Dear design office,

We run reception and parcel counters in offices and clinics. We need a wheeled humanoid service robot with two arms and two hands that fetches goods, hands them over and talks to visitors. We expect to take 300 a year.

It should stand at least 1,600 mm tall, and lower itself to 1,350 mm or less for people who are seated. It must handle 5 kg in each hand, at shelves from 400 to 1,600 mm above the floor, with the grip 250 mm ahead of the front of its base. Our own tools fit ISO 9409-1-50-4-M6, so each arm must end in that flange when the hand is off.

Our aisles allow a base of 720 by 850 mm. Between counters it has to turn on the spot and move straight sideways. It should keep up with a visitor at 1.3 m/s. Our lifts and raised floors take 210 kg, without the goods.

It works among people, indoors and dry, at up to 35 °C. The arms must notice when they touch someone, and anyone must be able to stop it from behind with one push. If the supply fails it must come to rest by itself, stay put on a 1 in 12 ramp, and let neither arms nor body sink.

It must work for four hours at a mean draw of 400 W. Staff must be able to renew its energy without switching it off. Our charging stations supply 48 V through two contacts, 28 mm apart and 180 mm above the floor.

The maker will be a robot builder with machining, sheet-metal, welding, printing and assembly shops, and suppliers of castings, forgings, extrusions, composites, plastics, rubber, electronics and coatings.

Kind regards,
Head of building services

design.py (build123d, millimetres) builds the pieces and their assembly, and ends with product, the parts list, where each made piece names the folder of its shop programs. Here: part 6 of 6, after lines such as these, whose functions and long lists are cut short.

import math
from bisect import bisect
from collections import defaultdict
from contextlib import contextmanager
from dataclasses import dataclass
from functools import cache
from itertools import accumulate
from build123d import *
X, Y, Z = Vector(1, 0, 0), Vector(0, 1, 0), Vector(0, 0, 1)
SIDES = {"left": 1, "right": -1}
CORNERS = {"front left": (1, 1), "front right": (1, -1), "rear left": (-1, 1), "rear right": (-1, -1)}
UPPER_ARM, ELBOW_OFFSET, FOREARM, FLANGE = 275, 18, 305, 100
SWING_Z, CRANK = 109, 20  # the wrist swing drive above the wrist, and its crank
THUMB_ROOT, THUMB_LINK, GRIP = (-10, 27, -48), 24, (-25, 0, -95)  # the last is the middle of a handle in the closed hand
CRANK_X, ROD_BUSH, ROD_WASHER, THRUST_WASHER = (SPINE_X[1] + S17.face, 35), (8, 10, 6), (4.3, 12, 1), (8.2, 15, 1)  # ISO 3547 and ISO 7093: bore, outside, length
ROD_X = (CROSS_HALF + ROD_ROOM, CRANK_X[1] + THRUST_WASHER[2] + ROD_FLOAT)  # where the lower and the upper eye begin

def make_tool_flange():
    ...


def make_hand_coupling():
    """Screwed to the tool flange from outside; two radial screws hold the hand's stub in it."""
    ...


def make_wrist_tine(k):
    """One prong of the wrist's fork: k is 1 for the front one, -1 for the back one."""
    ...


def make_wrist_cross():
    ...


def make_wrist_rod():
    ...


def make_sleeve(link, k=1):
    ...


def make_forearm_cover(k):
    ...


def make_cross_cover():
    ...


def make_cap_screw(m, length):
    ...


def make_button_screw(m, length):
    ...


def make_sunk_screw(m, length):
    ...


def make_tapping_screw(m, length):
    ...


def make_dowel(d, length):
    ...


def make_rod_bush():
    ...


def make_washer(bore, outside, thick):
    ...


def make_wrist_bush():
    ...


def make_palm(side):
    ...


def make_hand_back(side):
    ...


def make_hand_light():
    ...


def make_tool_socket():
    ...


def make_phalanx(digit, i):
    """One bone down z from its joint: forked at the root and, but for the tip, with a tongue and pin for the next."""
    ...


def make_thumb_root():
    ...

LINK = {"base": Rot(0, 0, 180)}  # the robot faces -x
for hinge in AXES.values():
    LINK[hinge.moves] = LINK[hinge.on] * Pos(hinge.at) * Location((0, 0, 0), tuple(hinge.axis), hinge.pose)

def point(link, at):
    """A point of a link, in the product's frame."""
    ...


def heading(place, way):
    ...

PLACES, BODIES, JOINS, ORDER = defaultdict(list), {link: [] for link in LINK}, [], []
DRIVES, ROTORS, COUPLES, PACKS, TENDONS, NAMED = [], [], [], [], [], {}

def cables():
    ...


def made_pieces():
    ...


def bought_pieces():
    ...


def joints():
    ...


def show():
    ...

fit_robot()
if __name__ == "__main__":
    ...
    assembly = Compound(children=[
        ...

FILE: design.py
        *[place * make_wrist_tine(-1) for place in PLACES["Wrist tine back"]],  # Wrist tine back
        *[place * make_wrist_bush() for place in PLACES["Wrist bush"]],  # Wrist bush
        *[place * make_wrist_cross() for place in PLACES["Wrist cross"]],  # Wrist cross
        *[place * make_cross_cover() for place in PLACES["Cross cover"]],  # Cross cover
        *[place * make_washer(*THRUST_WASHER) for place in PLACES["Thrust washer"]],  # Thrust washer
        *[place * make_wrist_rod() for place in PLACES["Wrist rod"]],  # Wrist rod
        *[place * make_rod_bush() for place in PLACES["Rod bush"]],  # Rod bush
        *[place * make_washer(*ROD_WASHER) for place in PLACES["Rod washer"]],  # Rod washer
        *[place * make_wrist_tine(1) for place in PLACES["Wrist tine front"]],  # Wrist tine front
        *[place * make_tool_flange() for place in PLACES["Tool flange"]],  # Tool flange
        *[place * make_hand_coupling() for place in PLACES["Hand coupling"]],  # Hand coupling
        *[place * make_palm("left") for place in PLACES["Palm left"]],  # Palm left
        *[place * make_thumb_root() for place in PLACES["Thumb root"]],  # Thumb root
        *[place * make_phalanx("thumb", 0) for place in PLACES["Thumb"]],  # Thumb
        *[place * make_phalanx("thumb", 1) for place in PLACES["Thumb middle"]],  # Thumb middle
        *[place * make_phalanx("thumb", 2) for place in PLACES["Thumb tip"]],  # Thumb tip
        *[place * make_phalanx("finger", 0) for place in PLACES["Finger"]],  # Finger
        *[place * make_phalanx("finger", 1) for place in PLACES["Finger middle"]],  # Finger middle
        *[place * make_phalanx("finger", 2) for place in PLACES["Finger tip"]],  # Finger tip
        *[place * make_hand_back("left") for place in PLACES["Hand back left"]],  # Hand back left
        *[place * make_hand_light() for place in PLACES["Hand light"]],  # Hand light
        *[place * make_sleeve("upper") for place in PLACES["Upper arm sleeve"]],  # Upper arm sleeve
        *[place * make_sleeve("elbow", 1) for place in PLACES["Elbow sleeve left"]],  # Elbow sleeve left
        *[place * make_sleeve("elbow", -1) for place in PLACES["Elbow sleeve right"]],  # Elbow sleeve right
        *[place * make_sleeve("wrist") for place in PLACES["Wrist sleeve"]],  # Wrist sleeve
        *[place * make_tool_socket() for place in PLACES["Tool socket"]],  # Tool socket
        *[place * make_forearm_cover(1) for place in PLACES["Forearm cover front"]],  # Forearm cover front
        *[place * make_forearm_cover(-1) for place in PLACES["Forearm cover back"]],  # Forearm cover back
        *[place * make_palm("right") for place in PLACES["Palm right"]],  # Palm right
        *[place * make_hand_back("right") for place in PLACES["Hand back right"]],  # Hand back right
        *[place * make_button_screw(3, 8) for place in PLACES["Button screw M3x8"]],  # Button screw M3x8
        *[place * make_button_screw(4, 10) for place in PLACES["Button screw M4x10"]],  # Button screw M4x10
        *[place * make_button_screw(4, 20) for place in PLACES["Button screw M4x20"]],  # Button screw M4x20
        *[place * make_button_screw(5, 12) for place in PLACES["Button screw M5x12"]],  # Button screw M5x12
        *[place * make_button_screw(5, 20) for place in PLACES["Button screw M5x20"]],  # Button screw M5x20
        *[place * make_cap_screw(10, 20) for place in PLACES["Cap screw M10x20"]],  # Cap screw M10x20
        *[place * make_cap_screw(2.5, 12) for place in PLACES["Cap screw M2.5x12"]],  # Cap screw M2.5x12
        *[place * make_cap_screw(2, 12) for place in PLACES["Cap screw M2x12"]],  # Cap screw M2x12
        *[place * make_cap_screw(2, 5) for place in PLACES["Cap screw M2x5"]],  # Cap screw M2x5
        *[place * make_cap_screw(3, 10) for place in PLACES["Cap screw M3x10"]],  # Cap screw M3x10
        *[place * make_cap_screw(3, 12) for place in PLACES["Cap screw M3x12"]],  # Cap screw M3x12
        *[place * make_cap_screw(3, 14) for place in PLACES["Cap screw M3x14"]],  # Cap screw M3x14
        *[place * make_cap_screw(3, 16) for place in PLACES["Cap screw M3x16"]],  # Cap screw M3x16
        *[place * make_cap_screw(3, 35) for place in PLACES["Cap screw M3x35"]],  # Cap screw M3x35
        *[place * make_cap_screw(3, 5) for place in PLACES["Cap screw M3x5"]],  # Cap screw M3x5
        *[place * make_cap_screw(3, 8) for place in PLACES["Cap screw M3x8"]],  # Cap screw M3x8
        *[place * make_cap_screw(4, 10) for place in PLACES["Cap screw M4x10"]],  # Cap screw M4x10
        *[place * make_cap_screw(4, 12) for place in PLACES["Cap screw M4x12"]],  # Cap screw M4x12
        *[place * make_cap_screw(4, 16) for place in PLACES["Cap screw M4x16"]],  # Cap screw M4x16
        *[place * make_cap_screw(4, 20) for place in PLACES["Cap screw M4x20"]],  # Cap screw M4x20
        *[place * make_cap_screw(4, 40) for place in PLACES["Cap screw M4x40"]],  # Cap screw M4x40
        *[place * make_cap_screw(5, 12) for place in PLACES["Cap screw M5x12"]],  # Cap screw M5x12
        *[place * make_cap_screw(5, 14) for place in PLACES["Cap screw M5x14"]],  # Cap screw M5x14
        *[place * make_cap_screw(5, 16) for place in PLACES["Cap screw M5x16"]],  # Cap screw M5x16
        *[place * make_cap_screw(5, 20) for place in PLACES["Cap screw M5x20"]],  # Cap screw M5x20
        *[place * make_cap_screw(5, 50) for place in PLACES["Cap screw M5x50"]],  # Cap screw M5x50
        *[place * make_cap_screw(5, 65) for place in PLACES["Cap screw M5x65"]],  # Cap screw M5x65
        *[place * make_cap_screw(6, 16) for place in PLACES["Cap screw M6x16"]],  # Cap screw M6x16
        *[place * make_cap_screw(6, 20) for place in PLACES["Cap screw M6x20"]],  # Cap screw M6x20
        *[place * make_cap_screw(6, 22) for place in PLACES["Cap screw M6x22"]],  # Cap screw M6x22
        *[place * make_cap_screw(6, 40) for place in PLACES["Cap screw M6x40"]],  # Cap screw M6x40
        *[place * make_cap_screw(6, 70) for place in PLACES["Cap screw M6x70"]],  # Cap screw M6x70
        *[place * make_cap_screw(8, 25) for place in PLACES["Cap screw M8x25"]],  # Cap screw M8x25
        *[place * make_cap_screw(8, 35) for place in PLACES["Cap screw M8x35"]],  # Cap screw M8x35
        *[place * make_dowel(4, 20) for place in PLACES["Dowel 4x20"]],  # Dowel 4x20
        *[place * make_dowel(5, 14) for place in PLACES["Dowel 5x14"]],  # Dowel 5x14
        *[place * make_dowel(6, 16) for place in PLACES["Dowel 6x16"]],  # Dowel 6x16
        *[place * make_sunk_screw(6, 30) for place in PLACES["Sunk screw M6x30"]],  # Sunk screw M6x30
        *[place * make_sunk_screw(8, 35) for place in PLACES["Sunk screw M8x35"]],  # Sunk screw M8x35
        *[place * make_sunk_screw(8, 80) for place in PLACES["Sunk screw M8x80"]],  # Sunk screw M8x80
        *[place * make_tapping_screw(2.9, 9.5) for place in PLACES["Tapping screw 2.9x9.5"]],  # Tapping screw 2.9x9.5
        *[place * make_tapping_screw(4.2, 16) for place in PLACES["Tapping screw 4.2x16"]],  # Tapping screw 4.2x16
        *[place * make_tapping_screw(4.2, 22) for place in PLACES["Tapping screw 4.2x22"]],  # Tapping screw 4.2x22
    ])
    product = {
        "name": "Wheeled humanoid service robot",
        "yearly": 300,
        "pieces": made_pieces() | bought_pieces(),
        "bodies": BODIES,
        "joins": JOINS,
        "joints": joints(),
        "loops": [{"between": [f"{side} rod", f"{side} cross"], "at": point(f"{side} cross", (ROD_X[0] + ROD_BUSH[2] / 2, -CRANK, 0)), "axis": heading(LINK[f"{side} cross"], X)} for side in SIDES],
        "couples": COUPLES,
        "drives": DRIVES,
        "tools": [{"on": NAMED[f"{side} hand"], "at": point(f"{side} hand", Vector(GRIP) - Z * FLANGE), "payload_kg": 5} for side in SIDES],
        "rolls": {"along": heading(LINK["front left fork"], X), "wheels": [[f"{corner} drive", NAMED[f"{corner} wheel"]] for corner in CORNERS]},
        # Rails: 48 V 60 A from either hot-swap pack (two 10 mm2 cores each) or 20 A from the charging contacts (two 4 mm2), through the power unit's isolator, ideal diodes and fuses.
        #   Its return is bonded to the frame. The on/off button latches every rail; it switches off only after the stop that is told below.
        #   Behind the two contactors: the trunk (48 V, fused at 30 A) and the wheel drivers (2 x 20 A, 2 x 4 mm2).
        #   Ahead of them: AUX (48 V 5 A) for the logic of boards and wheel drivers, the wheels' brakes and the vision computer, 24 V 2 A for the control computer, 12 V 3 A for lidars, sonars and the deck's light strips.
        # Trunk: two 4 mm2 cores on XT60 plugs, and a signal cable (AUX, STOP_A, STOP_B, CAN, the stop button's two loops, the on/off button, the key switch's FREE):
        #   power unit > ankle > knee > waist pitch > waist roll > waist yaw > the vision computer's fused distribution.
        #   Ankle, knee and waist pitch draw about 20 A together when they lift body and load at full speed; motor current at a standstill does not come from the bus.
        # Arms, 5 mm (48 V 10 A, AUX, STOP_A, STOP_B, CAN): distribution > shoulder pitch > roll > arm twist > elbow; 3.5 mm (5 A): > forearm twist > wrist swing > wrist bend > tool socket > hand.
        #   Through a joint a cable is loose, fine-stranded FEP cores in a braided sleeve. They twist between the clamp on that joint's board and the clip ahead of the next plug
        #   (waist yaw: the clips under pelvis top and computer), which strains the strands by under 0.1%; no plug takes any of it. The units at the ends of each CAN chain terminate it.
        # In each cartridge the drive board feeds motor and brake, and reads the encoder head, the thermistor and, in sizes 17 to 25, the torque sensor.
        # Each wheel driver has three inlets: 8 mm (48 V) and 4 mm (AUX, STOP_A, STOP_B, FREE) from the power unit, 3 mm (CAN) from the control computer.
        #   From it go a 4 mm lead (48 V, CAN) to each steering actuator, and a 6 mm lead to the socket of the slip ring on it: three phases (20 A each), brake (2), encoder (6) and screen (2 A each).
        #   The slip ring's rotor lead, 6 mm too, goes down the hollow shaft and round the fork to the hub motor's plug. Rotor, shaft and fork turn as one, so the steering twists no lead.
        # Neck, 4 mm (48 V 2 A, 12 V, 5 V 2 A, CAN, video): distribution > yaw > roll > pitch > brow camera > display and fisheyes > ear strips.
        # Vision computer: both fans, speaker, inertial sensor, chest camera, the flanks' light strips. Control computer: lidars, sonars, the deck's light strips.
        # The stop button's loops drop the safety relay. It cuts STOP_A and STOP_B at once: every gate driver and joint brake loses its supply, whatever the motors feed back.
        #   On the same two lines the wheel drivers slow the wheels at 1 m/s2; after 1.5 s the contactors open and the wheels' brakes close. Neck and steering have no brakes.
        # The key switch frees one group of brakes from AUX, and stays where it is turned: the wheels (FREE), the left arm or the right arm. Leg and waist stay locked.
        #   For an arm, the distribution's relay feeds that arm's STOP_B alone. Each of its boards switches its own brake, and closes it above 5 degrees a second: the arm can be led, but cannot fall.
        "cables": cables(),
        "order": ORDER,
        "show": show(),
        "spec": {"grams": 185000, "mates": [[f"Tool flange-{n}", "PCD 50"] for n in (1, 2)], "volts": 48, "watts": 400, "run_hours": 4},
    }
